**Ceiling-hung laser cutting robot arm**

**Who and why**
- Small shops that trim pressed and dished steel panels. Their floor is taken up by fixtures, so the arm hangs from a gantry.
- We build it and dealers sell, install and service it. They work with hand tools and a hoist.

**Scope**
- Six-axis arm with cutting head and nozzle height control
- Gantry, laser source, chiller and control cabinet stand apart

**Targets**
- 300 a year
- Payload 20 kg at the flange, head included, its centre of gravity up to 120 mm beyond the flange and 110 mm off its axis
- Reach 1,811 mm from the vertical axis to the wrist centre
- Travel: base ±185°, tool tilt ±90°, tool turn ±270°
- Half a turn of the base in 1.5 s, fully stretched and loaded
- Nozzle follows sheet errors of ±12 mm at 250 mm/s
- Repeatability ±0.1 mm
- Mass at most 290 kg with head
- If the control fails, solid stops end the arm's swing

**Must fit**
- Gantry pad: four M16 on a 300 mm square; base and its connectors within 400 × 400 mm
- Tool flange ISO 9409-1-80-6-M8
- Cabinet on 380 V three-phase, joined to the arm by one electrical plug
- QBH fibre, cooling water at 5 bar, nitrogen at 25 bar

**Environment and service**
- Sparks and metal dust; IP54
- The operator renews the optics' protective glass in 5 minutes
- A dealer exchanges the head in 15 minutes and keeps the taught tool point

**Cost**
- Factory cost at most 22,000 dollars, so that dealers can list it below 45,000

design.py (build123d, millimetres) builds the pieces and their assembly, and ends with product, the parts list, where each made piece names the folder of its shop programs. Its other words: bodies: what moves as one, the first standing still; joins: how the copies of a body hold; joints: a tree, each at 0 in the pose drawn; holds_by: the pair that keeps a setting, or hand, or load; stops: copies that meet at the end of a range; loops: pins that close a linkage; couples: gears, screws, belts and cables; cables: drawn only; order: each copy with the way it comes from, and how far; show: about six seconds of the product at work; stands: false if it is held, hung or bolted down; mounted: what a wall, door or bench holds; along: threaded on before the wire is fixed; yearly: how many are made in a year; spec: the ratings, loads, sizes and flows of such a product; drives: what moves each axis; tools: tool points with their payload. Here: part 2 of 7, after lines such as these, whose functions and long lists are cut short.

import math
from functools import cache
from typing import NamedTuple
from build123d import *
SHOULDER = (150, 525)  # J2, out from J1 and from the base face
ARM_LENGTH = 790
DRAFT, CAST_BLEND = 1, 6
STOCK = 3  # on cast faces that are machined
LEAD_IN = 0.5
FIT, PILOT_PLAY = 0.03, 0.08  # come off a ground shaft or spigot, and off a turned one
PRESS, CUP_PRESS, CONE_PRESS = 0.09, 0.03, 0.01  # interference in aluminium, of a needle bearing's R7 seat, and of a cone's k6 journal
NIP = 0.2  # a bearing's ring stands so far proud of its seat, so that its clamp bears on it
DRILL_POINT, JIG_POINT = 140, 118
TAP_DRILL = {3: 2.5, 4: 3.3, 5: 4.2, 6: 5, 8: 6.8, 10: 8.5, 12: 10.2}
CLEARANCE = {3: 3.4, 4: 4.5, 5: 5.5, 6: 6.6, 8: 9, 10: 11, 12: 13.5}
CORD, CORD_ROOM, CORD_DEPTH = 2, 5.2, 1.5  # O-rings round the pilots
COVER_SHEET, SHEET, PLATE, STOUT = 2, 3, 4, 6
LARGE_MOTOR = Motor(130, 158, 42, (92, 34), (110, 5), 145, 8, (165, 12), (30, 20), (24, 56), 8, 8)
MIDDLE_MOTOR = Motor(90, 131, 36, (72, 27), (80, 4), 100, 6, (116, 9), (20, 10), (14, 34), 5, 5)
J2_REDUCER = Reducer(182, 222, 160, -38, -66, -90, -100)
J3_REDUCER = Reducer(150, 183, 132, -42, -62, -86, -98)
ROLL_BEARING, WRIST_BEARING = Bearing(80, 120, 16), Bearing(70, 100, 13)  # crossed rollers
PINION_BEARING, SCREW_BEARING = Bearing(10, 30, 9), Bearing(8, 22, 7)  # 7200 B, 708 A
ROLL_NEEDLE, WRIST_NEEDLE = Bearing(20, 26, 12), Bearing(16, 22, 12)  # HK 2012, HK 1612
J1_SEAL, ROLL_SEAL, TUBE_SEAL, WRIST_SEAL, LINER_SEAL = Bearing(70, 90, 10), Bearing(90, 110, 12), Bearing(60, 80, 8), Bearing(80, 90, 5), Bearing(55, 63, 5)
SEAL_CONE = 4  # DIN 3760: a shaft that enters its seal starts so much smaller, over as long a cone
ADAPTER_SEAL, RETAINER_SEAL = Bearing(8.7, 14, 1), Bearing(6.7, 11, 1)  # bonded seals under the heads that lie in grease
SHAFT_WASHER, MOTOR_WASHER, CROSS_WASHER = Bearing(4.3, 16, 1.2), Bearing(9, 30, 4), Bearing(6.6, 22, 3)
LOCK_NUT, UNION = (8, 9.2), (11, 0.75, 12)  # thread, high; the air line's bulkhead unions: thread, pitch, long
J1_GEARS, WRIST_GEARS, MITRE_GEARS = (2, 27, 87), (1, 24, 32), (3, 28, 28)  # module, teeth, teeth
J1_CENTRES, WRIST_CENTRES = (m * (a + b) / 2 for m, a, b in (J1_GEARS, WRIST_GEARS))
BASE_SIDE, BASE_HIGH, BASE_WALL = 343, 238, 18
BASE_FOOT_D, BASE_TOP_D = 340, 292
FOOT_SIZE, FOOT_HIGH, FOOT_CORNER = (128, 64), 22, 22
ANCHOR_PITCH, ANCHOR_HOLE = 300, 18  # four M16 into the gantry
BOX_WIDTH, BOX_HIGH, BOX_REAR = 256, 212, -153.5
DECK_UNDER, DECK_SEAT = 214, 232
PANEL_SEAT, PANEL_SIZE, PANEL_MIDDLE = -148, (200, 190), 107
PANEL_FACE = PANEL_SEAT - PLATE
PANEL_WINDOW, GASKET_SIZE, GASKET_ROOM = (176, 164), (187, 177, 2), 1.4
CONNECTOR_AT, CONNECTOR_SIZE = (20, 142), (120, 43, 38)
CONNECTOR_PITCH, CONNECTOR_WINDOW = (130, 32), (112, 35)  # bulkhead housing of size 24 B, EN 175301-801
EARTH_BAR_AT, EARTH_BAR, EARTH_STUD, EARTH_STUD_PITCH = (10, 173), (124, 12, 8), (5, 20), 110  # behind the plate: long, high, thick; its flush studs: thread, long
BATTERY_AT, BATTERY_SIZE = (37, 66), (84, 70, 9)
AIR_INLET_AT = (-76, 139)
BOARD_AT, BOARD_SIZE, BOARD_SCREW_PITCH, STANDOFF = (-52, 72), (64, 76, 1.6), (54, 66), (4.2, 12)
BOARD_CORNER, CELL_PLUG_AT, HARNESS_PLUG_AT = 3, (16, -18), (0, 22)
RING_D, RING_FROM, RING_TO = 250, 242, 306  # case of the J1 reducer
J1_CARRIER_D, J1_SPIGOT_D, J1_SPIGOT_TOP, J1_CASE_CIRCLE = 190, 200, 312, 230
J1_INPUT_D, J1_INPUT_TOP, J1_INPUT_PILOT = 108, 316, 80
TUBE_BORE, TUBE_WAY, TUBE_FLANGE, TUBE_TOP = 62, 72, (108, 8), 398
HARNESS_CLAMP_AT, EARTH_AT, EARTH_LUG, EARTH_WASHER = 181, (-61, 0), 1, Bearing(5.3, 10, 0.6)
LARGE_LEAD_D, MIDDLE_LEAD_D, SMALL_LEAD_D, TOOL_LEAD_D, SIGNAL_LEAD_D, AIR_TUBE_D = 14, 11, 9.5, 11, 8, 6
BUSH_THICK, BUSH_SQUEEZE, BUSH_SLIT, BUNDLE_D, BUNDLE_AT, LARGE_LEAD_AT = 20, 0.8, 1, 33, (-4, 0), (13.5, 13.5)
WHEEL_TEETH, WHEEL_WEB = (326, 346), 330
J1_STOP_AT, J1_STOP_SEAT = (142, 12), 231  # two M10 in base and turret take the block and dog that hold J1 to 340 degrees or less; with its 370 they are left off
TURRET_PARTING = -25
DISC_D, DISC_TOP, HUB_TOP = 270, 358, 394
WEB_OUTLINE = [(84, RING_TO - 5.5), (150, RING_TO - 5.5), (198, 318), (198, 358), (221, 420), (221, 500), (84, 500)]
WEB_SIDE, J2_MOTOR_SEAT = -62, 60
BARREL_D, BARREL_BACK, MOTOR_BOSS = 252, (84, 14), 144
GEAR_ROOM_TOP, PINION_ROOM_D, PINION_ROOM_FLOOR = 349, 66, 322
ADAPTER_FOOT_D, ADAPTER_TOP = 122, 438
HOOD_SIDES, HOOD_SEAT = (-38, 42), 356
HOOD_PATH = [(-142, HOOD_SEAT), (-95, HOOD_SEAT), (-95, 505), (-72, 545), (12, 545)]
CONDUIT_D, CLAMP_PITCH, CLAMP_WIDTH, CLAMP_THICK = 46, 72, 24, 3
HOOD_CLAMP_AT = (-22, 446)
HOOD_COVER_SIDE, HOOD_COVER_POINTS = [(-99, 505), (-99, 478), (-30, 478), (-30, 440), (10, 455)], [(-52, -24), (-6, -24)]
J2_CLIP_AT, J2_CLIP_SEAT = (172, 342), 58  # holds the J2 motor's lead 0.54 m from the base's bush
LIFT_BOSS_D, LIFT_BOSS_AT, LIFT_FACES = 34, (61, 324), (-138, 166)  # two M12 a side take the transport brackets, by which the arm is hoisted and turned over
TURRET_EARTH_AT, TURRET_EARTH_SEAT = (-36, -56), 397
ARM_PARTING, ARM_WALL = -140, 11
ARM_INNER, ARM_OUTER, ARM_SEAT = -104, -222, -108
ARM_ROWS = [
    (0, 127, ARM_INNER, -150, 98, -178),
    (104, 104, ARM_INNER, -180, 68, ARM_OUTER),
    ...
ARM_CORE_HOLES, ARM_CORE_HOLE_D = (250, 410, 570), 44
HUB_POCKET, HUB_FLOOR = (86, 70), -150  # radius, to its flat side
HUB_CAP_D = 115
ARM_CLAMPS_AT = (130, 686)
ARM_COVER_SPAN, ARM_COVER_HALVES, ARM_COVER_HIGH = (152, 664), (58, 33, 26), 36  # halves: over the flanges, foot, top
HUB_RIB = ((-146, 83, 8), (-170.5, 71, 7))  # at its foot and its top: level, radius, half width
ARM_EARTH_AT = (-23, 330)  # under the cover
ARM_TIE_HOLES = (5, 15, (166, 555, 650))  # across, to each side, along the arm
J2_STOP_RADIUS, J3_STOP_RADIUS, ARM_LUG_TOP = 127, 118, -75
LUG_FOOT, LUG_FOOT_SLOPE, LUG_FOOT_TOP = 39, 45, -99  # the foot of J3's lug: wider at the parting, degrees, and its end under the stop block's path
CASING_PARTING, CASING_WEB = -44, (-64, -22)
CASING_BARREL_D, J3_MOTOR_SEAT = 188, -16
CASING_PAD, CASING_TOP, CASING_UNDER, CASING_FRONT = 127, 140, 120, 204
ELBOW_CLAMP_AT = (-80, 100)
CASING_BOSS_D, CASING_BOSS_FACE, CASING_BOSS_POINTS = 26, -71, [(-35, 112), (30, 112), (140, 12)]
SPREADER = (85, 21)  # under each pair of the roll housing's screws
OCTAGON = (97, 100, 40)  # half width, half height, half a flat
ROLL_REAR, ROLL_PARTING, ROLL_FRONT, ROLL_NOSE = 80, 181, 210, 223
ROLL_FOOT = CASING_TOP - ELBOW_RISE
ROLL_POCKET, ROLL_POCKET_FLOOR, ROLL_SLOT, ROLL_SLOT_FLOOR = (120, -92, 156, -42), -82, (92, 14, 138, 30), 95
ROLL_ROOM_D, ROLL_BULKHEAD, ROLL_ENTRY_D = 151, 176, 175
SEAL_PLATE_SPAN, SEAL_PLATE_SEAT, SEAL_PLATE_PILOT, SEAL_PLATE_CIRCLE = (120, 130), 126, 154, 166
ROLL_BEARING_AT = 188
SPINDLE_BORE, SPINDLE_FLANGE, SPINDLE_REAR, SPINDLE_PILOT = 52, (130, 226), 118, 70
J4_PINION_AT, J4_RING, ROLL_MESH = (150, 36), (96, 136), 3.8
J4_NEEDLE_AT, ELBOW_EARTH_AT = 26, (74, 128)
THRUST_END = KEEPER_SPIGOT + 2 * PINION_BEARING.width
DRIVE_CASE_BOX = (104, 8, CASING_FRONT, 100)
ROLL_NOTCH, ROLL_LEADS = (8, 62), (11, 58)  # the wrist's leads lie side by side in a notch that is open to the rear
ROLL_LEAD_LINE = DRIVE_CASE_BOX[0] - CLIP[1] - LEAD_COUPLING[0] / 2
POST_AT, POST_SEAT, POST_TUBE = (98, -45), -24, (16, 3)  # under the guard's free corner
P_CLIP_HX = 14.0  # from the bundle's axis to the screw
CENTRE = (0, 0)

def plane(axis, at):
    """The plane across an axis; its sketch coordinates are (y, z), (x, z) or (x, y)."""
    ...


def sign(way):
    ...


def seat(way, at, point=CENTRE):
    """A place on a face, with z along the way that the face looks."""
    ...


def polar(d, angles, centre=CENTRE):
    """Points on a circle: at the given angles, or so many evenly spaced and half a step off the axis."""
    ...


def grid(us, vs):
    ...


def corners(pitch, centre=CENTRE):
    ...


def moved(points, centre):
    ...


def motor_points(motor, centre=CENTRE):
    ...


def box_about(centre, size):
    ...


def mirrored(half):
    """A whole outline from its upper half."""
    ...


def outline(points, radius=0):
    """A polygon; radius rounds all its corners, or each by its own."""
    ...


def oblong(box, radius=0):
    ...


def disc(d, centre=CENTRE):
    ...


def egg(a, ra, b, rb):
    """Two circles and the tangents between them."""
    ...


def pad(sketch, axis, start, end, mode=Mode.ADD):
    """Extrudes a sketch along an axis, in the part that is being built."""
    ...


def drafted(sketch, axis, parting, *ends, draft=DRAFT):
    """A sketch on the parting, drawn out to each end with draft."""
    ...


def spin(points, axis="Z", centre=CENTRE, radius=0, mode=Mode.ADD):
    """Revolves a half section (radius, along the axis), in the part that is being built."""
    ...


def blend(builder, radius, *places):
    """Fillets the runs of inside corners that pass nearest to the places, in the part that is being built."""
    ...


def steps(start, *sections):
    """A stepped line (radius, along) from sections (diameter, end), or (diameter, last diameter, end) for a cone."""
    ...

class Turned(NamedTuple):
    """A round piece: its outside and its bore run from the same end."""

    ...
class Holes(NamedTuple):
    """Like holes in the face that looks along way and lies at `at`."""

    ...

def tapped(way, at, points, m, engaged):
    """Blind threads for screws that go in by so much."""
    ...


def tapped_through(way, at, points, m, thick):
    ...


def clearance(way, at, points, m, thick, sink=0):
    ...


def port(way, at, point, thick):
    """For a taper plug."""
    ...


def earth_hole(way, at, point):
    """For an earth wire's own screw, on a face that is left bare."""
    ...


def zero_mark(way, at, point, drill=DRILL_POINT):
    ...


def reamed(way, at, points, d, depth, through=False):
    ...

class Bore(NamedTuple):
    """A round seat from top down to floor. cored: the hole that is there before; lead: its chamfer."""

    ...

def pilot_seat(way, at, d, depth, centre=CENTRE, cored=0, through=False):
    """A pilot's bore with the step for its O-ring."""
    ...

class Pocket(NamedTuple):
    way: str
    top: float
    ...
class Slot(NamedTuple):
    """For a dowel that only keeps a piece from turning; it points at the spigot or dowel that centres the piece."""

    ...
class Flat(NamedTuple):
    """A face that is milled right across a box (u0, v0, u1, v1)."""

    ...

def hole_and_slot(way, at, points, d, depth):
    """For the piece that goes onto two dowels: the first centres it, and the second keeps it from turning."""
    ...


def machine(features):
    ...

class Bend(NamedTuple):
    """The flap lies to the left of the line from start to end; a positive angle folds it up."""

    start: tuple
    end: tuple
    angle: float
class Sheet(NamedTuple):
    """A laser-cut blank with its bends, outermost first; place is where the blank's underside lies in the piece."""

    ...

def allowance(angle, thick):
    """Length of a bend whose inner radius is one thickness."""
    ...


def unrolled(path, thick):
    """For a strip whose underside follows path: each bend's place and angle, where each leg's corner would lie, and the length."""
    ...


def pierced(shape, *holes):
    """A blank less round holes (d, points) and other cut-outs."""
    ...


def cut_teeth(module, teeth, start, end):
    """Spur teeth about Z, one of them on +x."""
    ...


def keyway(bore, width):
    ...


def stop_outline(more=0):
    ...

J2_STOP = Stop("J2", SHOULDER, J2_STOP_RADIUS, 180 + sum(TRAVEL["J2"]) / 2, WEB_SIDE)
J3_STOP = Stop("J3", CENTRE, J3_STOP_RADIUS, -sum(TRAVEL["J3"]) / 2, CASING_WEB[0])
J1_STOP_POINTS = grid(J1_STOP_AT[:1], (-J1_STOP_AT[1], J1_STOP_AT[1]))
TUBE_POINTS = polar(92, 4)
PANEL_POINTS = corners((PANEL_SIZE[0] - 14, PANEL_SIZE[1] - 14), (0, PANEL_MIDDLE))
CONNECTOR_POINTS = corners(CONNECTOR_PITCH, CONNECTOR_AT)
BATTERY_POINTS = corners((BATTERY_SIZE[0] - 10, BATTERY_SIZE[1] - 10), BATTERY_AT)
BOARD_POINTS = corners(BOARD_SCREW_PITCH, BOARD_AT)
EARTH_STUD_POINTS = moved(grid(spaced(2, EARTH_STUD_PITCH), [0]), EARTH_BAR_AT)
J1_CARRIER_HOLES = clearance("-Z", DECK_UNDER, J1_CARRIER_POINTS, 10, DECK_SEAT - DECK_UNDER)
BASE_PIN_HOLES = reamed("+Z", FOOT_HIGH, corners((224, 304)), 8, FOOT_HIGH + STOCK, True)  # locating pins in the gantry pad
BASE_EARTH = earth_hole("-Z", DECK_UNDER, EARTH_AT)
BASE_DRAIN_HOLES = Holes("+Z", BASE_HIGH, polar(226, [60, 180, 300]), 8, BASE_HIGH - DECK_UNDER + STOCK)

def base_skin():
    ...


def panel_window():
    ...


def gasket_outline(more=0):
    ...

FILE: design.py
@cache
def base_room():
    deck = DECK_UNDER - STOCK
    with BuildPart() as room:
        foot, top = BASE_FOOT_D / 2 - BASE_WALL, BASE_TOP_D / 2 - BASE_WALL + 3
        spin([(0, -30), (foot - 12, -30), (foot - 12, 10), (foot - 2, 24), (top, deck), (TUBE_WAY / 2 - STOCK, deck), (TUBE_WAY / 2 - STOCK, 270), (0, 270)], radius=[0, 0, 0, 8, 10, 0, 0, 0])
        pad(oblong((-200, -200, PANEL_SEAT + 16, 200)), "Z", -30, BOX_HIGH + 10, Mode.SUBTRACT)
        pad(oblong((PANEL_SEAT + 16, BASE_WALL - BOX_WIDTH / 2 + 3, -50, BOX_WIDTH / 2 - BASE_WALL - 3), 12), "Z", 24, BOX_HIGH - BASE_WALL)
        pad(panel_window(), "X", -185, PANEL_SEAT + 22)
    return room.part


def base_cuts():
    half, seat_d = BASE_SIDE / 2 + 2, BASE_TOP_D / 2 + 4
    return [
        Flat("+Z", BASE_HIGH, (-seat_d, -seat_d, seat_d, seat_d)),
        Bore("+Z", BASE_HIGH, DECK_SEAT, J1_CARRIER_D, cored=TUBE_WAY - 2 * STOCK, lead=LEAD_IN),
        Bore("+Z", DECK_SEAT, DECK_SEAT - CORD_DEPTH, TUBE_WAY + CORD_ROOM, cored=TUBE_WAY - 2 * STOCK),
        Bore("+Z", DECK_SEAT, DECK_UNDER - STOCK, TUBE_WAY, cored=TUBE_WAY - 2 * STOCK, through=True),
        Pocket("+Z", BASE_HIGH, J1_STOP_SEAT, oblong((RING_D / 2 + 3, -32, half, 32), 8.5)),
        tapped("+Z", J1_STOP_SEAT, J1_STOP_POINTS, 10, 15),
        BASE_DRAIN_HOLES,
        zero_mark("+Z", BASE_HIGH, (0, -RING_D / 2 - 5)),
        Flat("-Z", 0, (-half, -half, half, half)),
        Bore("-Z", DECK_UNDER - STOCK, DECK_UNDER, 176, cored=TUBE_WAY),
        Bore("-Z", DECK_UNDER, DECK_UNDER + CORD_DEPTH, TUBE_WAY + CORD_ROOM, cored=TUBE_WAY),
        J1_CARRIER_HOLES,
        tapped("-Z", DECK_UNDER, TUBE_POINTS, 6, 10),
        BASE_EARTH,
        Holes("-Z", 0, corners((ANCHOR_PITCH, ANCHOR_PITCH)), ANCHOR_HOLE, FOOT_HIGH),
        Pocket("-X", BOX_REAR - 1, PANEL_SEAT, oblong(box_about((0, PANEL_MIDDLE), (PANEL_SIZE[0] + 4, PANEL_SIZE[1] + 4)), 10)),
        Pocket("-X", PANEL_SEAT, PANEL_SEAT + GASKET_ROOM, gasket_outline(0.5)),
        tapped("-X", PANEL_SEAT, PANEL_POINTS, 6, 8),
    ]


def make_base():
    with BuildPart() as base:
        add(base_skin())
        add(base_room(), mode=Mode.SUBTRACT)
        machine([BASE_PIN_HOLES, *base_cuts()])
    return base.part


PANEL_TAPS = [
    tapped_through("-X", PANEL_FACE, CONNECTOR_POINTS + BATTERY_POINTS, 4, PLATE),
    Holes("-X", PANEL_FACE, BOARD_POINTS, STANDOFF[0], PLATE),
    Holes("-X", PANEL_FACE, EARTH_STUD_POINTS, EARTH_STUD[0], PLATE),
]


def connector_plate():
    blank = pierced(
        oblong(box_about((0, PANEL_MIDDLE), PANEL_SIZE), 8),
        (CLEARANCE[6], PANEL_POINTS),
        (UNION[0] + 0.4, [AIR_INLET_AT]),
        oblong(box_about(CONNECTOR_AT, CONNECTOR_WINDOW), 3),
        oblong(box_about(BATTERY_AT, (BATTERY_SIZE[0] - 22, BATTERY_SIZE[1] - 12)), 3),
    )
    return Sheet(blank, PLATE, plane("X", PANEL_FACE))


def make_connector_plate():
    with BuildPart() as plate:
        connector_plate().fold()
        machine(PANEL_TAPS)
    return plate.part


def panel_gasket():
    """Closed-cell foam, squeezed 30% in its recess."""
    return Sheet(pierced(gasket_outline(), panel_window()), GASKET_SIZE[2], plane("X", PANEL_SEAT))


def make_panel_gasket():
    with BuildPart() as gasket:
        panel_gasket().fold()
    return gasket.part


def make_battery_board():
    """Feeds the encoders from the cells through a fuse, and damps the brake coils."""
    with BuildPart() as board:
        with BuildSketch():
            RectangleRounded(*BOARD_SIZE[:2], BOARD_CORNER)
            with GridLocations(*BOARD_SCREW_PITCH, 2, 2):
                Circle(3.2 / 2, mode=Mode.SUBTRACT)
        extrude(amount=BOARD_SIZE[2])
    return board.part


CABLE_TUBE = Turned("Z", steps(DECK_UNDER - TUBE_FLANGE[1], (TUBE_FLANGE[0], DECK_UNDER), (TUBE_WAY - 0.1, DECK_SEAT), (J1_SEAL.bore, TUBE_TOP - SEAL_CONE), (J1_SEAL.bore, J1_SEAL.bore - SEAL_CONE, TUBE_TOP)), steps(DECK_UNDER - TUBE_FLANGE[1], (TUBE_BORE, TUBE_TOP)))
TUBE_FOOT, BRACKET_POINTS = DECK_UNDER - TUBE_FLANGE[1], grid([44], (-14, 14))
CABLE_TUBE_HOLES = [clearance("-Z", TUBE_FOOT, TUBE_POINTS, 6, TUBE_FLANGE[1]), tapped_through("-Z", TUBE_FOOT, BRACKET_POINTS, 5, TUBE_FLANGE[1])]


def make_cable_tube():
    with BuildPart() as tube:
        CABLE_TUBE.turn()
        machine(CABLE_TUBE_HOLES)
    return tube.part


BRACKET_TOE = 54
BRACKET_HOLES = [tapped_through("-X", CONDUIT_D / 2, grid((-CLAMP_PITCH / 2, CLAMP_PITCH / 2), [HARNESS_CLAMP_AT]), 6, STOUT), clearance("-Z", TUBE_FOOT - STOUT, BRACKET_POINTS, 5, STOUT)]


def harness_bracket():
    """Holds the harness where it enters J1, so that the plugs take no pull."""
    neck, half, run = 23, CLAMP_PITCH / 2 + 9, BRACKET_TOE - CONDUIT_D / 2
    [(bend, angle)], _, length = unrolled([(0, 0), (run, 0), (run, TUBE_FOOT - HARNESS_CLAMP_AT + CLAMP_WIDTH / 2)], STOUT)
    blank = outline(mirrored([(0, neck), (length - CLAMP_WIDTH, neck), (length - CLAMP_WIDTH, half), (length, half)]), [5, 1.5, 5, 5, 5, 5, 1.5, 5])
    return Sheet(blank, STOUT, Plane((BRACKET_TOE, 0, TUBE_FOOT), x_dir=(-1, 0, 0), z_dir=(0, 0, -1)), [Bend((bend, neck), (bend, -neck), angle)])


def make_harness_bracket():
    with BuildPart() as bracket:
        harness_bracket().fold()
        machine(BRACKET_HOLES)
    return bracket.part


def harness_bush():
    """Fills the clamp, which squeezes it onto the leads; it opens at its slit to take the finished harness."""
    r, (x, y) = CONDUIT_D / 2 + BUSH_SQUEEZE, LARGE_LEAD_AT
    shape = outline([(-r, -r), (r, -r), (r, r), (-r, r)], [r - 0.1, 2, 2, r - 0.1])
    slit = oblong((-r - 1, -BUSH_SLIT / 2, BUNDLE_AT[0], BUSH_SLIT / 2))
    return Sheet(pierced(shape, (BUNDLE_D, [BUNDLE_AT]), (LARGE_LEAD_D, [(x, -y), (x, y)]), slit), BUSH_THICK, plane("Z", HARNESS_CLAMP_AT - BUSH_THICK / 2))


def make_harness_bush():
    with BuildPart() as bush:
        harness_bush().fold()
    return bush.part


def end_plate(size):
    """Holds a gear on the end of its shaft."""
    return Sheet(pierced(disc(size.outside), (size.bore, [CENTRE])), size.width, Plane.XY)


def make_j1_pinion_washer():
    with BuildPart() as washer:
        end_plate(MOTOR_WASHER).fold()
    return washer.part


def make_cross_washer():
    with BuildPart() as washer:
        end_plate(CROSS_WASHER).fold()
    return washer.part


# ================================================================ turret
J1_MOTOR_AT = (0, J1_CENTRES)
J1_LOWER_POINTS = polar(J1_CASE_CIRCLE, [-44, -22, 0, 22, 44, 122, 168, 190])  # screwed from the reducer's side, where web and hood lie above
J1_UPPER_POINTS = polar(J1_CASE_CIRCLE, [146, 216, 240, 264, 288])
J1_DOWEL_AT = polar(J1_CASE_CIRCLE, [203])[0]  # the spigot centres the reducer, this dowel clocks it, and the screws' grip takes the torque
TURRET_HOLD_POINTS = polar(J1_CASE_CIRCLE, [134, 302])  # the casting is screwed down here for milling
J1_UPPER_HOLES = clearance("+Z", DISC_TOP + 3, J1_UPPER_POINTS, 8, DISC_TOP + 3 - RING_TO, 25)
J1_WHEEL_POINTS = polar(94, 6)
J2_CASE_POINTS = polar(202, 12)
ADAPTER_POINTS = polar(92, [0, 90, 180, 270])
TURRET_GREASE = [((-12, -70), HUB_TOP, GEAR_ROOM_TOP), ((SHOULDER[0], TURRET_PARTING - 12), SHOULDER[1] + BARREL_D / 2 - 3, SHOULDER[1] + 85)]  # place, spot face, grease room
J1_PORT, J2_PORT = port("+Z", HUB_TOP, (-58, 20), HUB_TOP - GEAR_ROOM_TOP), port("+Y", BARREL_BACK[1], (SHOULDER[0] + 80, SHOULDER[1]), 44)  # old grease leaves here
TURRET_EARTH = earth_hole("+Z", TURRET_EARTH_SEAT, TURRET_EARTH_AT)
LIFT_POINTS = grid((-LIFT_BOSS_AT[0], LIFT_BOSS_AT[0]), LIFT_BOSS_AT[1:])
HOOD_POINTS = grid([HOOD_PATH[0][0] + 12], [HOOD_SIDES[0] + 14, HOOD_SIDES[1] - 14])
J2_CLIP_TAP = tapped("+Y", J2_CLIP_SEAT, [(J2_CLIP_AT[0], J2_CLIP_AT[1] - P_CLIP_HX)], 5, 9)


@cache
def turret_skin():
    under, ends = WEB_OUTLINE[0][1], (-170, 200)
    with BuildPart() as table:
        spin([(0, under - 5), (DISC_D / 2, under - 5), (DISC_D / 2, DISC_TOP - 20), (DISC_D / 2 - 30, DISC_TOP + 8), (0, DISC_TOP + 8)], radius=[0, 0, 24, 0, 0])
        pad(outline([(-100, -62), (-162, -48), (-165, TURRET_PARTING), (-162, 48), (-100, 62)], [0, 12, 0, 12, 0]), "Z", under - 5, DISC_TOP + 8)  # hood's lug
        add(drafted(oblong((-220, under, 220, DISC_TOP + 2.5)), "Y", TURRET_PARTING, *ends), mode=Mode.INTERSECT)
    with BuildPart() as hub:
        pad(egg((0, TURRET_PARTING), 74, J1_MOTOR_AT, 68), "Z", under - 5, HUB_TOP + 10)
        add(drafted(oblong((-220, under - 0.5, 220, HUB_TOP + 5.5)), "Y", TURRET_PARTING, *ends), mode=Mode.INTERSECT)
    with BuildPart() as skin:
        add(table.part)
        add(hub.part)
        add(drafted(outline(WEB_OUTLINE, [0, 0, 8, 30, 60, 0, 0]), "Y", TURRET_PARTING, WEB_SIDE, J2_MOTOR_SEAT))
        r, face = BARREL_D / 2, J2_REDUCER.seat - STOCK
        spin([(0, face), (r - 1, face), (r, TURRET_PARTING), BARREL_BACK, (0, BARREL_BACK[1])], "Y", SHOULDER)
        add(drafted(oblong(box_about(SHOULDER, (MOTOR_BOSS + 3, MOTOR_BOSS + 3)), 30), "Y", TURRET_PARTING, J2_MOTOR_SEAT + STOCK))
        add(drafted(outline([(108, 368), (186, 368), (205, 426), (108, 426)], 12), "Y", J2_MOTOR_SEAT + 1, -18, draft=3), mode=Mode.SUBTRACT)  # lightens the web
        blend(skin, CAST_BLEND, (154, -18, 422), (WEB_OUTLINE[0][0], 18, DISC_TOP + 2))
        add(drafted(J2_STOP.spot * stop_outline(8), "Y", TURRET_PARTING, WEB_SIDE))
        for point in LIFT_POINTS:
            add(drafted(disc(LIFT_BOSS_D, point), "Y", TURRET_PARTING, LIFT_FACES[0] - STOCK, LIFT_FACES[1] + STOCK))
    return skin.part


@cache
def turret_room():
    with BuildPart() as room:
        r, way = J1_SPIGOT_D / 2 - 5, TUBE_WAY / 2 - STOCK
        spin([(0, RING_TO - 40), (r, RING_TO - 40), (r, GEAR_ROOM_TOP), (way, GEAR_ROOM_TOP), (way, HUB_TOP + 30), (0, HUB_TOP + 30)], radius=[0, 0, 2.5, 0, 0, 0])
        pad(disc(PINION_ROOM_D - 2 * STOCK, J1_MOTOR_AT), "Z", PINION_ROOM_FLOOR + STOCK, HUB_TOP + 30)
        r, way = J2_REDUCER.spigot / 2 - STOCK, LARGE_MOTOR.pilot[0] / 2 - STOCK
        spin([(0, -100), (r, -100), (r, J2_REDUCER.rear + 6), (way, 2), (way, 100), (0, 100)], "Y", SHOULDER, [0, 0, 8, 12, 0, 0])
    return room.part


def turret_cuts():
    hood = (HOOD_PATH[0][0] - 34, HOOD_SIDES[0] - 11, HOOD_PATH[1][0] + 2, HOOD_SIDES[1] + 11)
    return [
        Flat("-Z", RING_TO, (-168, -138, 168, 185), 7),
        *pilot_seat("-Z", RING_TO, J1_SPIGOT_D, J1_SPIGOT_TOP + 1 - RING_TO, cored=J1_SPIGOT_D - 10),
        Bore("-Z", GEAR_ROOM_TOP, GEAR_ROOM_TOP + J1_SEAL.width, J1_SEAL.outside, cored=TUBE_WAY - 2 * STOCK, lead=LEAD_IN),
        tapped("-Z", RING_TO, J1_LOWER_POINTS, 8, 15),
        tapped("-Z", RING_TO, [(-x, y) for x, y in J1_STOP_POINTS], 10, 15),
        Holes("-Z", RING_TO, TURRET_HOLD_POINTS, 8, DISC_TOP + 2 - RING_TO),
        Slot("-Z", RING_TO, J1_DOWEL_AT, CENTRE, 8, 12),
        Bore("-Z", GEAR_ROOM_TOP + J1_SEAL.width, HUB_TOP + 6, TUBE_WAY + 2, cored=TUBE_WAY - 2 * STOCK, through=True),
        Bore("+Z", HUB_TOP + 6, HUB_TOP, ADAPTER_FOOT_D + 2, J1_MOTOR_AT, PINION_ROOM_D - 2 * STOCK),
        *pilot_seat("+Z", HUB_TOP, PINION_ROOM_D, HUB_TOP - PINION_ROOM_FLOOR, J1_MOTOR_AT, PINION_ROOM_D - 2 * STOCK),
        tapped("+Z", HUB_TOP, moved(ADAPTER_POINTS, J1_MOTOR_AT), 8, 15),
        J1_UPPER_HOLES,
        *[cut for at, face, room in TURRET_GREASE for cut in (Bore("+Z", face + 6, face, 16, at), Holes("+Z", face, [at], TAP_DRILL[6], face - room, True, 6, 8))],
        Bore("+Z", HUB_TOP + 6, HUB_TOP, 16, J1_PORT.points[0]),
        J1_PORT,
        Bore("+Z", HUB_TOP + 6, TURRET_EARTH_SEAT, 38, TURRET_EARTH_AT),
        TURRET_EARTH,
        Pocket("+Z", DISC_TOP + 3, HOOD_SEAT, oblong(hood, 10)),
        tapped("+Z", HOOD_SEAT, HOOD_POINTS, 6, 10),
        Bore("-Y", J2_REDUCER.seat - STOCK - 1, J2_REDUCER.seat, BARREL_D + 2, SHOULDER, J2_REDUCER.spigot - 2 * STOCK),
        *pilot_seat("-Y", J2_REDUCER.seat, J2_REDUCER.spigot, J2_REDUCER.rear + 2 - J2_REDUCER.seat, SHOULDER, J2_REDUCER.spigot - 2 * STOCK),
        tapped("-Y", J2_REDUCER.seat, moved(J2_CASE_POINTS, SHOULDER), 10, 16),
        J2_STOP.pocket(J2_REDUCER.seat),
        tapped("-Y", J2_STOP.floor, J2_STOP.points, 8, 16),
        Pocket("+Y", J2_MOTOR_SEAT + STOCK + 1, J2_MOTOR_SEAT, oblong(box_about(SHOULDER, (MOTOR_BOSS + 4, MOTOR_BOSS + 4)), 20)),
        *pilot_seat("+Y", J2_MOTOR_SEAT, LARGE_MOTOR.pilot[0], 8, SHOULDER, LARGE_MOTOR.pilot[0] - 2 * STOCK),
        tapped("+Y", J2_MOTOR_SEAT, motor_points(LARGE_MOTOR, SHOULDER), 8, 13),
        Pocket("+Y", J2_MOTOR_SEAT + 1, J2_CLIP_SEAT, oblong(box_about((J2_CLIP_AT[0], J2_CLIP_AT[1] - 7), (22, 40)), 8.5)),
        J2_CLIP_TAP,
        *[Bore(way, face + sign(way) * (STOCK + 1), face, LIFT_BOSS_D, point) for way, face in zip(("-Y", "+Y"), LIFT_FACES) for point in LIFT_POINTS],
        *[tapped(way, face, LIFT_POINTS, 12, 18) for way, face in zip(("-Y", "+Y"), LIFT_FACES)],
    ]


def make_turret():
    with BuildPart() as turret:
        add(turret_skin())
        add(turret_room(), mode=Mode.SUBTRACT)
        machine([*turret_cuts(), J2_PORT])
    return turret.part


CENTRE_WHEEL = Turned("Z", steps(J1_INPUT_TOP, (J1_INPUT_D + 4, WHEEL_TEETH[0]), (J1_GEARS[0] * (J1_GEARS[2] + 2), WHEEL_TEETH[1])), steps(J1_INPUT_TOP, (J1_INPUT_PILOT, WHEEL_WEB), (108, WHEEL_WEB + 7), (108, 150, WHEEL_WEB + 9), (150, WHEEL_TEETH[1])))

CENTRE_WHEEL_HOLES = clearance("+Z", WHEEL_WEB, J1_WHEEL_POINTS, 6, WHEEL_WEB - J1_INPUT_TOP)


def make_centre_wheel():
    with BuildPart() as wheel:
        CENTRE_WHEEL.turn()
        cut_teeth(J1_GEARS[0], J1_GEARS[2], *WHEEL_TEETH)
        machine([CENTRE_WHEEL_HOLES])
    return wheel.part


J1_PINION_LONG = ADAPTER_TOP - LARGE_MOTOR.collar[1] - WHEEL_TEETH[0] + 1
J1_PINION_SEAT = LARGE_MOTOR.shaft[1] - LARGE_MOTOR.collar[1] + 1
J1_PINION_TEETH = (J1_PINION_LONG - (WHEEL_TEETH[1] - WHEEL_TEETH[0]) - 2, J1_PINION_LONG)
J1_PINION = Turned("Z", steps(0, (44, J1_PINION_TEETH[0]), (J1_GEARS[0] * (J1_GEARS[1] + 2), J1_PINION_LONG)), steps(0, (LARGE_MOTOR.shaft[0], J1_PINION_SEAT), (32, J1_PINION_LONG)))


def make_j1_pinion():
    with BuildPart() as pinion:
        J1_PINION.turn()
        cut_teeth(*J1_GEARS[:2], *J1_PINION_TEETH)
        pad(keyway(LARGE_MOTOR.shaft[0], LARGE_MOTOR.key), "Z", 0, J1_PINION_SEAT, Mode.SUBTRACT)
    return pinion.part


ADAPTER_HIGH = ADAPTER_TOP - HUB_TOP
MOTOR_ADAPTER = Turned(
    "Z",
    steps(-5, (PINION_ROOM_D - PILOT_PLAY, 0), (ADAPTER_FOOT_D, ADAPTER_HIGH - 18), (LARGE_MOTOR.flange[0], ADAPTER_HIGH)),
    steps(-5, (61, ADAPTER_HIGH - 19), (LARGE_MOTOR.pilot[0], ADAPTER_HIGH - CORD_DEPTH), (LARGE_MOTOR.pilot[0] + CORD_ROOM, ADAPTER_HIGH)),
)
MOTOR_ADAPTER_HOLES = [clearance("+Z", ADAPTER_HIGH - 19, ADAPTER_POINTS, 8, ADAPTER_HIGH - 19), tapped_through("+Z", ADAPTER_HIGH, motor_points(LARGE_MOTOR), 8, 18)]


def make_motor_adapter():
    with BuildPart() as adapter:
        MOTOR_ADAPTER.turn()
        machine(MOTOR_ADAPTER_HOLES)
    return adapter.part


HOOD_TOP = HOOD_PATH[-1][1] + STOUT
HOOD_TAPS = [tapped_through("+X", HOOD_PATH[1][0], grid([HOOD_CLAMP_AT[0]], [HOOD_CLAMP_AT[1] + s * CLAMP_PITCH / 2 for s in (-1, 1)]), 6, STOUT), tapped_through("+Z", HOOD_TOP, HOOD_COVER_POINTS, 5, STOUT)]


def hood():
    bends, _, length = unrolled(HOOD_PATH, STOUT)
    blank = pierced(oblong((0, HOOD_SIDES[0], length, HOOD_SIDES[1]), 6), (CLEARANCE[6], moved(HOOD_POINTS, (-HOOD_PATH[0][0], 0))))
    return Sheet(blank, STOUT, Plane((HOOD_PATH[0][0], 0, HOOD_SEAT), x_dir=(1, 0, 0), z_dir=(0, 0, 1)), [Bend((x, HOOD_SIDES[1]), (x, HOOD_SIDES[0]), a) for x, a in bends[::-1]])


def make_hood():
    with BuildPart() as part:
        hood().fold()
        machine(HOOD_TAPS)
    return part.part


def hood_cover():
    """Closes the hood's outer side above the conduit."""
    edge, used, lip = HOOD_SIDES[0], allowance(90, COVER_SHEET), HOOD_COVER_POINTS[0][1] + 10
    rear, front, knee = HOOD_PATH[-2][0] + 4, HOOD_COVER_SIDE[-1][0], HOOD_TOP - COVER_SHEET
    side = [(x, edge - used - knee + z) for x, z in [(rear, knee - 4), *HOOD_COVER_SIDE]]
    blank = pierced(outline([(front, lip), (rear, lip), *side], 4), (CLEARANCE[5], HOOD_COVER_POINTS))
    return Sheet(blank, COVER_SHEET, plane("Z", HOOD_TOP), [Bend((front, edge - used / 2), (rear, edge - used / 2), -90)])


def make_hood_cover():
    with BuildPart() as cover:
        hood_cover().fold()
    return cover.part


# ================================================================ lower arm
J3_AT = (0, ARM_LENGTH)


class BoltGroups(NamedTuple):
    """A carrier's screws in three groups. Each group's heads bear on one steel washer, which spreads their load to 125 MPa on the casting."""

    circle: float
    groups: tuple
    steps: tuple
    m: int
    washer: float  # across, at each screw
    floor: float

    def points(self, *groups):
        return polar(self.circle, [group + step for group in groups or self.groups for step in self.steps])

    def outline(self, group, play=0, centre=CENTRE):
        with BuildSketch() as sketch:
            add(outline(moved(self.points(group), centre)))
            offset(amount=self.washer / 2 + play)
        return sketch.sketch

    def sheet(self):
        return Sheet(pierced(self.outline(0), (CLEARANCE[self.m], self.points(0))), STOUT, Plane.XY)

    def places(self, centre=CENTRE):
        return [seat("-Y", self.floor, centre) * Rot(0, 0, group) for group in self.groups]


# Tightened to 45 and 35 kN, the screws hold 1.7 and 1.4 times the peak torques by friction
J2_BOLTS = BoltGroups(128, (30, 150, 270), (-30, -10, 10, 30), 12, 26, -131)
J3_BOLTS = BoltGroups(92, (90, 210, 330), (-32, 0, 32), 10, 22, -134)
J2_CARRIER_POINTS, J3_CARRIER_POINTS = J2_BOLTS.points(), J3_BOLTS.points()
SHOULDER_PLATE_POINTS = [CENTRE, *polar(122, [210, 330])]
ARM_COVER_POINTS = grid((-46, 46), (216, 600))
ARM_CLAMP_POINTS = grid((-CLAMP_PITCH / 2, CLAMP_PITCH / 2), ARM_CLAMPS_AT)
HUB_CAP_SEAT = ARM_ROWS[-1][5] + SHEET
J2_CARRIER_HOLES = clearance("-Y", J2_BOLTS.floor, J2_CARRIER_POINTS, 12, ARM_SEAT - J2_BOLTS.floor + 5)
J3_CARRIER_HOLES = clearance("-Y", J3_BOLTS.floor, moved(J3_CARRIER_POINTS, J3_AT), 10, ARM_SEAT - J3_BOLTS.floor + 5)
ARM_HOLD_HOLES = clearance("+Y", ARM_ROWS[2][2], grid((-12, 12), ARM_CORE_HOLES[::2]), 6, ARM_WALL + 1)  # the casting is bolted down here for machining; later they drain it
ARM_EARTH = tapped_through("-Y", ARM_OUTER, [ARM_EARTH_AT], 5, ARM_WALL)


def arm_half(row, wall=0):
    """Half a section of the lower arm (x, y); its sides lean in from the parting."""
    _, half, inner, shoulder, top, outer = row
    side = [(half - 1.5, inner), (half, ARM_PARTING), (half - 0.03 * (ARM_PARTING - shoulder), shoulder), (top, outer)]
    return [(side[0][0] - wall, inner - wall), (half - wall, (inner - wall + shoulder) / 2), (side[2][0] - wall, shoulder + 0.4 * wall), (top - 0.4 * wall, outer + wall)] if wall else side


def arm_section(row, wall=0):
    half, radii = arm_half(row, wall), [6, 0, 8, 6]
    return plane("Z", row[0]) * outline([*half, *[(-x, y) for x, y in half[::-1]]], radii + radii[::-1])


def elbow_lug(more=0):
    """It stands on the arm's thin inner wall; a sloping foot leads the stop's force out to the side walls."""
    with BuildSketch() as sketch:
        add(Pos(J3_AT) * Rot(0, 0, 180) * J3_STOP.lug())
        if more:
            offset(amount=more)
    return sketch.sketch


@cache
def arm_skin():
    with BuildPart() as skin:
        loft([arm_section(row) for row in ARM_ROWS], ruled=True)
        for row, turn in ((ARM_ROWS[0], 1), (ARM_ROWS[-1], -1)):
            half = outline([(0, row[2]), *arm_half(row), (0, row[5])], [0, 6, 0, 8, 6, 0])
            revolve(plane("Z", row[0]) * half, Axis((0, 0, row[0]), (0, turn, 0)), 180)
        for turn in (0, 90, 180):
            loft([seat("-Y", y, J3_AT) * Rot(0, 0, turn) * oblong((HUB_CAP_D / 2 + 2, -half, r, half), 3) for y, r, half in HUB_RIB], ruled=True)
        add(drafted(hub_pocket(5), "Y", ARM_OUTER - 5, HUB_FLOOR - STOCK, draft=3), mode=Mode.SUBTRACT)
        spin([(14, ARM_ROWS[-1][5]), (54.5, ARM_ROWS[-1][5]), (53, ARM_PARTING - 5), (15.5, ARM_PARTING - 5)], "Y", J3_AT, [0, 0, 3, 3], Mode.SUBTRACT)  # under the cap
        spin([(85, ARM_INNER), (109, ARM_INNER), (107, ARM_INNER - 15), (87, ARM_INNER - 15)], "Y", CENTRE, [0, 0, 5, 5], Mode.SUBTRACT)  # evens the hub's walls
        for lug in (J2_STOP.lug(), elbow_lug()):
            add(drafted(lug, "Y", ARM_PARTING, ARM_LUG_TOP))
        add(drafted(elbow_lug(LUG_FOOT), "Y", ARM_PARTING, LUG_FOOT_TOP, draft=LUG_FOOT_SLOPE))
        blend(skin, CAST_BLEND, (0, ARM_ROWS[3][2], ARM_LENGTH - J3_STOP_RADIUS - LUG_FOOT))
    return skin.part


def hub_pocket(more):
    r, flat = HUB_POCKET[0] + more, HUB_POCKET[1] + more
    with BuildSketch() as sketch:
        with BuildLine():
            ThreePointArc((-r, 0), (0, -r), (r, 0))
            FilletPolyline((r, 0), (r, flat), (-r, flat), (-r, 0), radius=38 + more)
        make_face()
    return sketch.sketch


@cache
def arm_room():
    rows = [(86, 106, ARM_INNER - 14, -174, 70, -212), (112, 102, ARM_INNER - 14, -182, 68, ARM_OUTER), *ARM_ROWS[2:4], (700, 78, -110, -198, 62, ARM_OUTER), (728, 81, ARM_INNER, -150, 62, -168)]
    with BuildPart() as room:
        loft([arm_section(row, ARM_WALL) for row in rows], ruled=True)
        for z in ARM_CORE_HOLES:
            pad(disc(ARM_CORE_HOLE_D, (0, z)), "Y", ARM_OUTER - 30, ARM_OUTER + 2 * ARM_WALL)
    return room.part


def arm_cuts():
    return [
        Pocket("-Y", HUB_FLOOR - STOCK - 1, HUB_FLOOR, hub_pocket(0)),
        *[Pocket("-Y", HUB_FLOOR, J2_BOLTS.floor, J2_BOLTS.outline(group, 0.5)) for group in J2_BOLTS.groups],
        J2_CARRIER_HOLES,
        tapped("-Y", HUB_FLOOR, SHOULDER_PLATE_POINTS, 10, 16),
        Bore("-Y", HUB_CAP_SEAT - SHEET - 1, HUB_CAP_SEAT, HUB_CAP_D + 1, J3_AT),
        *[Pocket("-Y", HUB_CAP_SEAT, J3_BOLTS.floor, J3_BOLTS.outline(group, 0.5, J3_AT)) for group in J3_BOLTS.groups],
        J3_CARRIER_HOLES,
        tapped("-Y", HUB_CAP_SEAT, [J3_AT], 10, 17),
        tapped_through("-Y", ARM_OUTER, ARM_COVER_POINTS, 8, ARM_WALL),
        tapped_through("-Y", ARM_OUTER, ARM_CLAMP_POINTS, 6, ARM_WALL),
        ARM_EARTH,
        *[zero_mark("+X", half - 1, (ARM_INNER - 9, z), JIG_POINT) for z, half, *_ in (ARM_ROWS[0], ARM_ROWS[-1])],
        Bore("+Y", ARM_INNER, ARM_SEAT, J2_REDUCER.carrier, lead=LEAD_IN),
        Bore("+Y", ARM_INNER, ARM_SEAT, J3_REDUCER.carrier, J3_AT, lead=LEAD_IN),
    ]


def make_lower_arm():
    with BuildPart() as arm:
        add(arm_skin())
        add(arm_room(), mode=Mode.SUBTRACT)
        machine([ARM_HOLD_HOLES, *arm_cuts()])
    return arm.part


def make_j2_carrier_washer():
    with BuildPart() as washer:
        J2_BOLTS.sheet().fold()
    return washer.part


def make_j3_carrier_washer():
    with BuildPart() as washer:
        J3_BOLTS.sheet().fold()
    return washer.part


def shoulder_plate():
    return Sheet(pierced(hub_pocket(-1), (CLEARANCE[10], SHOULDER_PLATE_POINTS)), PLATE, plane("Y", HUB_FLOOR))


def make_shoulder_plate():
    with BuildPart() as plate:
        shoulder_plate().fold()
    return plate.part


def hub_cap():
    return Sheet(pierced(disc(HUB_CAP_D), (CLEARANCE[10], [CENTRE])), SHEET, Plane.XY)


def make_hub_cap():
    with BuildPart() as cap:
        hub_cap().fold()
    return cap.part


def arm_cover():
    over, foot, top = ARM_COVER_HALVES
    bends, _, length = unrolled([(-over, 0), (-foot, 0), (-top, ARM_COVER_HIGH), (top, ARM_COVER_HIGH), (foot, 0), (over, 0)], COVER_SHEET)
    holes = [(x + over if x < 0 else length - over + x, z) for x, z in ARM_COVER_POINTS]
    tie, aside, along = ARM_TIE_HOLES
    blank = pierced(oblong((0, ARM_COVER_SPAN[0], length, ARM_COVER_SPAN[1]), 8), (CLEARANCE[8], holes), (tie, grid((length / 2 - aside, length / 2 + aside), along)))
    return Sheet(blank, COVER_SHEET, Plane((-over, ARM_OUTER, 0), x_dir=(1, 0, 0), z_dir=(0, -1, 0)), [Bend((x, ARM_COVER_SPAN[1]), (x, ARM_COVER_SPAN[0]), a) for x, a in bends[::-1]])


def make_arm_cover():
    with BuildPart() as cover:
        arm_cover().fold()
    return cover.part


# ================================================================ elbow
J3_CASE_POINTS = polar(168, 12)
ROLL_FOOT_ROWS, ROLL_FOOT_LINES = (104, 168), (-78, -8)
ROLL_FOOT_POINTS, ROLL_DOWEL_POINTS, SPREADER_POINTS = grid(ROLL_FOOT_ROWS, ROLL_FOOT_LINES), grid([138], ROLL_FOOT_LINES), grid([sum(ROLL_FOOT_ROWS) / 2], ROLL_FOOT_LINES)
ELBOW_CLAMP_POINTS = grid([ELBOW_CLAMP_AT[0] + s * CLAMP_PITCH / 2 for s in (-1, 1)], [ELBOW_CLAMP_AT[1]])
DRIVE_CASE_POINTS = grid((112, 192), (20, 88))
ELBOW_GREASE = Holes("+Y", J3_MOTOR_SEAT, [(-55, 0)], TAP_DRILL[6], J3_MOTOR_SEAT - J3_REDUCER.rear - 6, True, 6, 8)
J3_PORT = port("+Y", J3_MOTOR_SEAT, (55, 0), ELBOW_GREASE.depth)
ROLL_PORT = port("+Z", OCTAGON[1], (145, 0), OCTAGON[1] - ROLL_ROOM_D / 2 + 1)  # drains J4 where the arm hangs
GUARD_POINTS = grid((44, 76), [CASING_TOP - 18])
ROLL_RETAINER_POINTS, ROLL_COVER_POINTS = polar(137, 8), polar(188, [22.5, 67.5, 112.5, 157.5, 202.5, 337.5]) + grid((-72, 72), [ROLL_FOOT + 13])
SEAL_PLATE_POINTS = polar(SEAL_PLATE_CIRCLE, 6)
SEAL_PLATE_TAPS = tapped("-X", SEAL_PLATE_SEAT, SEAL_PLATE_POINTS, 4, 6)
ROLL_RETAINER_HOLES = clearance("-X", ROLL_BULKHEAD, ROLL_RETAINER_POINTS, 6, ROLL_FRONT - ROLL_BULKHEAD + STOCK)._replace(sink=(RETAINER_SEAL.outside + 1, 2))
J4_RING_POINTS, SPINDLE_POINTS = polar(70, 8), polar(108, 8)


@cache
def casing_skin():
    top, front, r, face = CASING_TOP + STOCK + 1, CASING_FRONT + STOCK + 1, CASING_BARREL_D / 2, J3_REDUCER.seat - STOCK
    with BuildPart() as skin:
        spin([(0, face), (r - 0.5, face), (r, CASING_PARTING), (r - 0.5, J3_MOTOR_SEAT + STOCK), (0, J3_MOTOR_SEAT + STOCK)], "Y", radius=[0, 0, 0, 3, 0])
        web = [(-r + 4, 0), (-r - 3, 76), (-46, CASING_PAD - 2), (76, CASING_PAD - 2), (84, CASING_TOP - 4), (front - 1, CASING_TOP - 4), (front - 1, 80), (105, -65), (20, -r + 6)]
        add(drafted(outline(web, [0, 14, 10, 0, 0, 0, 10, 30, 0]), "Y", CASING_PARTING, *CASING_WEB))
        add(drafted(oblong((-50, CASING_PAD - 20, 82, CASING_PAD + 1), 6), "Y", CASING_PARTING, CASING_WEB[0] - 4, 38))  # equipment pad
        add(drafted(oblong((76, CASING_UNDER - STOCK, front, top), 4), "Y", CASING_PARTING, -OCTAGON[0], 4))  # seat of the roll housing
        add(drafted(oblong((186, ELBOW_CLAMP_AT[1] - 16, front + 0.5, CASING_UNDER + 2), 5), "Y", CASING_PARTING, -125, CASING_PARTING + 4))  # clamp's lug
        add(drafted(outline([(106, 6), (112, -28), (182, 78), (176, 100), (92, 100)], 10), "Y", CASING_WEB[1], CASING_PARTING + 1, draft=3), mode=Mode.SUBTRACT)
        blend(skin, CAST_BLEND, (10, CASING_WEB[1], r), (152, CASING_PARTING, 34))
        for point in CASING_BOSS_POINTS:
            add(drafted(disc(CASING_BOSS_D, point), "Y", CASING_PARTING, CASING_BOSS_FACE))
    return skin.part


@cache
def casing_room():
    with BuildPart() as room:
        line = steps(-130, (J3_REDUCER.spigot - 2 * STOCK, J3_REDUCER.rear + 6), (MIDDLE_MOTOR.pilot[0] - 2 * STOCK, 20))
        spin([(0, -130), *line, (0, 20)], "Y")
    return room.part


def casing_cuts():
    cored = J3_REDUCER.spigot - 2 * STOCK
    return [
        Bore("-Y", J3_REDUCER.seat - STOCK, J3_REDUCER.seat, CASING_BARREL_D + 2, cored=cored),
        *pilot_seat("-Y", J3_REDUCER.seat, J3_REDUCER.spigot, J3_REDUCER.rear + 2 - J3_REDUCER.seat, cored=cored),
        tapped("-Y", J3_REDUCER.seat, J3_CASE_POINTS, 8, 16),
        J3_STOP.pocket(CASING_WEB[0] - 1),
        tapped_through("-Y", J3_STOP.floor, J3_STOP.points, 8, 24),
        tapped("-Y", CASING_BOSS_FACE, CASING_BOSS_POINTS, 8, 12),
        Bore("+Y", J3_MOTOR_SEAT + STOCK, J3_MOTOR_SEAT, 124, cored=MIDDLE_MOTOR.pilot[0] - 2 * STOCK),
        *pilot_seat("+Y", J3_MOTOR_SEAT, MIDDLE_MOTOR.pilot[0], 7, cored=MIDDLE_MOTOR.pilot[0] - 2 * STOCK),
        tapped("+Y", J3_MOTOR_SEAT, motor_points(MIDDLE_MOTOR), 6, 11),
        ELBOW_GREASE,
        J3_PORT,
        Bore("+Y", CASING_WEB[1] + STOCK, POST_SEAT, POST_TUBE[0] + 1, POST_AT),
        tapped("+Y", POST_SEAT, [POST_AT], 8, 20),
        Flat("+Z", CASING_TOP, (72, -100, 212, 8)),
        reamed("+Z", CASING_TOP, ROLL_DOWEL_POINTS, 8, 12),
        tapped("+Z", CASING_PAD + 1, corners((50, 50), (0, -6)), 8, 12),
        clearance("+Z", CASING_TOP, ROLL_FOOT_POINTS, 10, CASING_TOP - CASING_UNDER + STOCK + 1),
        *[Pocket(way, top, floor, oblong((87, CASING_UNDER - 18, 185, CASING_UNDER), 6.5)) for way, top, floor in (("-Y", -OCTAGON[0], -67), ("+Y", 4, -19))],  # seats of the spreaders
        Flat("+X", CASING_FRONT, (-128, 70, 8, CASING_TOP + 6)),
        tapped("+X", CASING_FRONT, ELBOW_CLAMP_POINTS, 6, 10),
    ]


def make_elbow_casing():
    with BuildPart() as casing:
        add(casing_skin())
        add(casing_room(), mode=Mode.SUBTRACT)
        machine(casing_cuts())
    return casing.part


def roll_spreader():
    """Takes two M10 at 35 kN, which then press the casting with 90 MPa; the seat opens at 3000 N m."""
    holes = [(x - SPREADER_POINTS[0][0], 0) for x in ROLL_FOOT_ROWS]
    return Sheet(pierced(oblong(box_about(CENTRE, SPREADER), 3), (CLEARANCE[10], holes)), STOUT, Plane.XY)


def make_roll_spreader():
    with BuildPart() as plate:
        roll_spreader().fold()
    return plate.part


def octagon(less=0):
    wide, high, flat = OCTAGON[0] - less, OCTAGON[1] - less, OCTAGON[2] - 0.4 * less
    return [(wide, -flat), (wide, flat), (flat, high), (-flat, high), (-wide, flat), (-wide, -flat), (-flat, -high), (flat, -high)]


@cache
def roll_housing_skin():
    under, wide = ROLL_FOOT - STOCK - 1, OCTAGON[0]
    foot = [(wide - 9, -50), (wide - 9, under + 30), (wide, under + 22), (wide, under)]
    with BuildPart() as skin:
        add(drafted(outline([*octagon()[:6], *[(-y, z) for y, z in foot], *foot[::-1]], 5), "X", ROLL_PARTING, ROLL_REAR - STOCK))
        add(drafted(outline(octagon(), 16), "X", ROLL_PARTING, ROLL_FRONT + STOCK, draft=20))
        add(drafted(oblong((-wide, under, wide, under + 22), 5), "X", ROLL_PARTING, CASING_FRONT - 1))
    return skin.part


@cache
def roll_housing_room():
    with BuildPart() as room:
        spin([(0, 45), *steps(45, (ROLL_ENTRY_D - 2 * STOCK, SEAL_PLATE_SEAT - STOCK), (ROLL_ROOM_D, ROLL_BULKHEAD), (104, ROLL_BEARING_AT - STOCK), (ROLL_BEARING.outside - 2 * STOCK, 245)), (0, 245)], "X", radius=[0, 0, 2, 0, 2, 0, 0, 2, 0, 0])
    return room.part


def roll_notch(rear, rear_radius=8.5):
    front, (low, high) = DRIVE_CASE_BOX[0], ROLL_NOTCH
    return outline([(rear, low), (front, low), (front, high), (rear, high)], [rear_radius, 8.5, 8.5, rear_radius])


def roll_housing_cuts():
    shoulder, cup_end = ROLL_FOOT + THRUST_END, ROLL_FOOT + J4_NEEDLE_AT + ROLL_NEEDLE.width
    return [
        Flat("+X", ROLL_FRONT - NIP, (-92, -92, 92, 95), 4),
        *pilot_seat("+X", ROLL_FRONT, ROLL_BEARING.outside, ROLL_FRONT - ROLL_BEARING_AT, cored=ROLL_BEARING.outside - 2 * STOCK),
        Flat("-X", ROLL_REAR, (-100, ROLL_FOOT - 6, 100, 103), 4),
        Bore("-X", ROLL_REAR, SEAL_PLATE_SEAT, ROLL_ENTRY_D, cored=ROLL_ROOM_D, lead=1),
        *pilot_seat("-X", SEAL_PLATE_SEAT, SEAL_PLATE_PILOT, SEAL_PLATE_SPAN[1] - SEAL_PLATE_SEAT + 1, cored=ROLL_ROOM_D),
        ROLL_RETAINER_HOLES,
        tapped("-X", ROLL_REAR, ROLL_COVER_POINTS, 5, 8),
        Flat("-Z", ROLL_FOOT, (ROLL_REAR - 4, -100, CASING_FRONT + 2, 100)),
        Bore("-Z", ROLL_FOOT, shoulder, PINION_BEARING.outside, J4_PINION_AT, lead=LEAD_IN),
        Bore("-Z", shoulder, cup_end, ROLL_NEEDLE.outside - CUP_PRESS, J4_PINION_AT, lead=LEAD_IN),
        Holes("-Z", cup_end, [J4_PINION_AT], ROLL_NEEDLE.bore + 2, 16),
        tapped("-Z", ROLL_FOOT, [ROLL_FOOT_POINTS[0], *ROLL_FOOT_POINTS[2:]], 10, 20),
        tapped_through("-Z", ROLL_FOOT, ROLL_FOOT_POINTS[1:2], 10, 24),  # it opens into the dry room behind the seal plate
        *hole_and_slot("-Z", ROLL_FOOT, ROLL_DOWEL_POINTS, 8, 12),
        tapped("-Z", ROLL_FOOT, DRIVE_CASE_POINTS, 6, 10),
        Pocket("-Z", ROLL_FOOT, -58, roll_notch(ROLL_REAR - 20)),
        Pocket("-Y", -OCTAGON[0], ROLL_POCKET_FLOOR, oblong(ROLL_POCKET, 6.5)),
        *[Pocket("+Z", OCTAGON[1], ROLL_SLOT_FLOOR, oblong((ROLL_SLOT[0], s * ROLL_SLOT[1], ROLL_SLOT[2], s * ROLL_SLOT[3]), 6.5)) for s in (-1, 1)],
        ROLL_PORT,
    ]


def make_roll_housing():
    with BuildPart() as housing:
        add(roll_housing_skin())
        add(roll_housing_room(), mode=Mode.SUBTRACT)
        machine([*roll_housing_cuts(), SEAL_PLATE_TAPS])
    return housing.part


def roll_bush():
    """Lines the notch. It opens at its slit to take the finished leads, and the cover squeezes it onto them."""
    r, middle = TOOL_LEAD_D / 2, sum(ROLL_LEADS) / 2
    window, slit = oblong((ROLL_LEAD_LINE - r, ROLL_LEADS[0], ROLL_LEAD_LINE + r, ROLL_LEADS[1]), r - 0.1), oblong((ROLL_REAR - 5, middle - BUSH_SLIT / 2, ROLL_LEAD_LINE, middle + BUSH_SLIT / 2))
    return Sheet(pierced(roll_notch(ROLL_REAR - BUSH_SQUEEZE, 1), window, slit), BUSH_THICK, plane("Z", ROLL_FOOT))


def make_roll_bush():
    with BuildPart() as bush:
        roll_bush().fold()
    return bush.part


def roll_cover():
    foot = [(OCTAGON[0] - 14, -50), (OCTAGON[0] - 14, ROLL_FOOT + 1)]
    return Sheet(pierced(outline([*octagon(4)[:6], *[(-y, z) for y, z in foot], *foot[::-1]], 8), (CLEARANCE[5], ROLL_COVER_POINTS), (SPINDLE_BORE, [CENTRE])), SHEET, plane("X", ROLL_REAR - SHEET))


def make_roll_cover():
    with BuildPart() as cover:
        roll_cover().fold()
    return cover.part


# It closes J4's oil room with an O-ring round its pilot; two of its screws, turned into its own threads, push it off again
REAR_SEAL_END = SEAL_PLATE_SPAN[1] - 2
SEAL_PLATE = Turned("X", steps(SEAL_PLATE_SPAN[0], (ROLL_ENTRY_D - 0.5, SEAL_PLATE_SEAT), (SEAL_PLATE_PILOT - PILOT_PLAY, SEAL_PLATE_SPAN[1])), steps(SEAL_PLATE_SPAN[0], (TUBE_SEAL.outside, REAR_SEAL_END), (TUBE_SEAL.bore + 6, SEAL_PLATE_SPAN[1])))
SEAL_PLATE_HOLES = [drill("-X", SEAL_PLATE_SPAN[0], points, 4, SEAL_PLATE_SEAT - SEAL_PLATE_SPAN[0]) for drill, points in ((clearance, SEAL_PLATE_POINTS), (tapped_through, polar(SEAL_PLATE_CIRCLE, [0, 180])))]
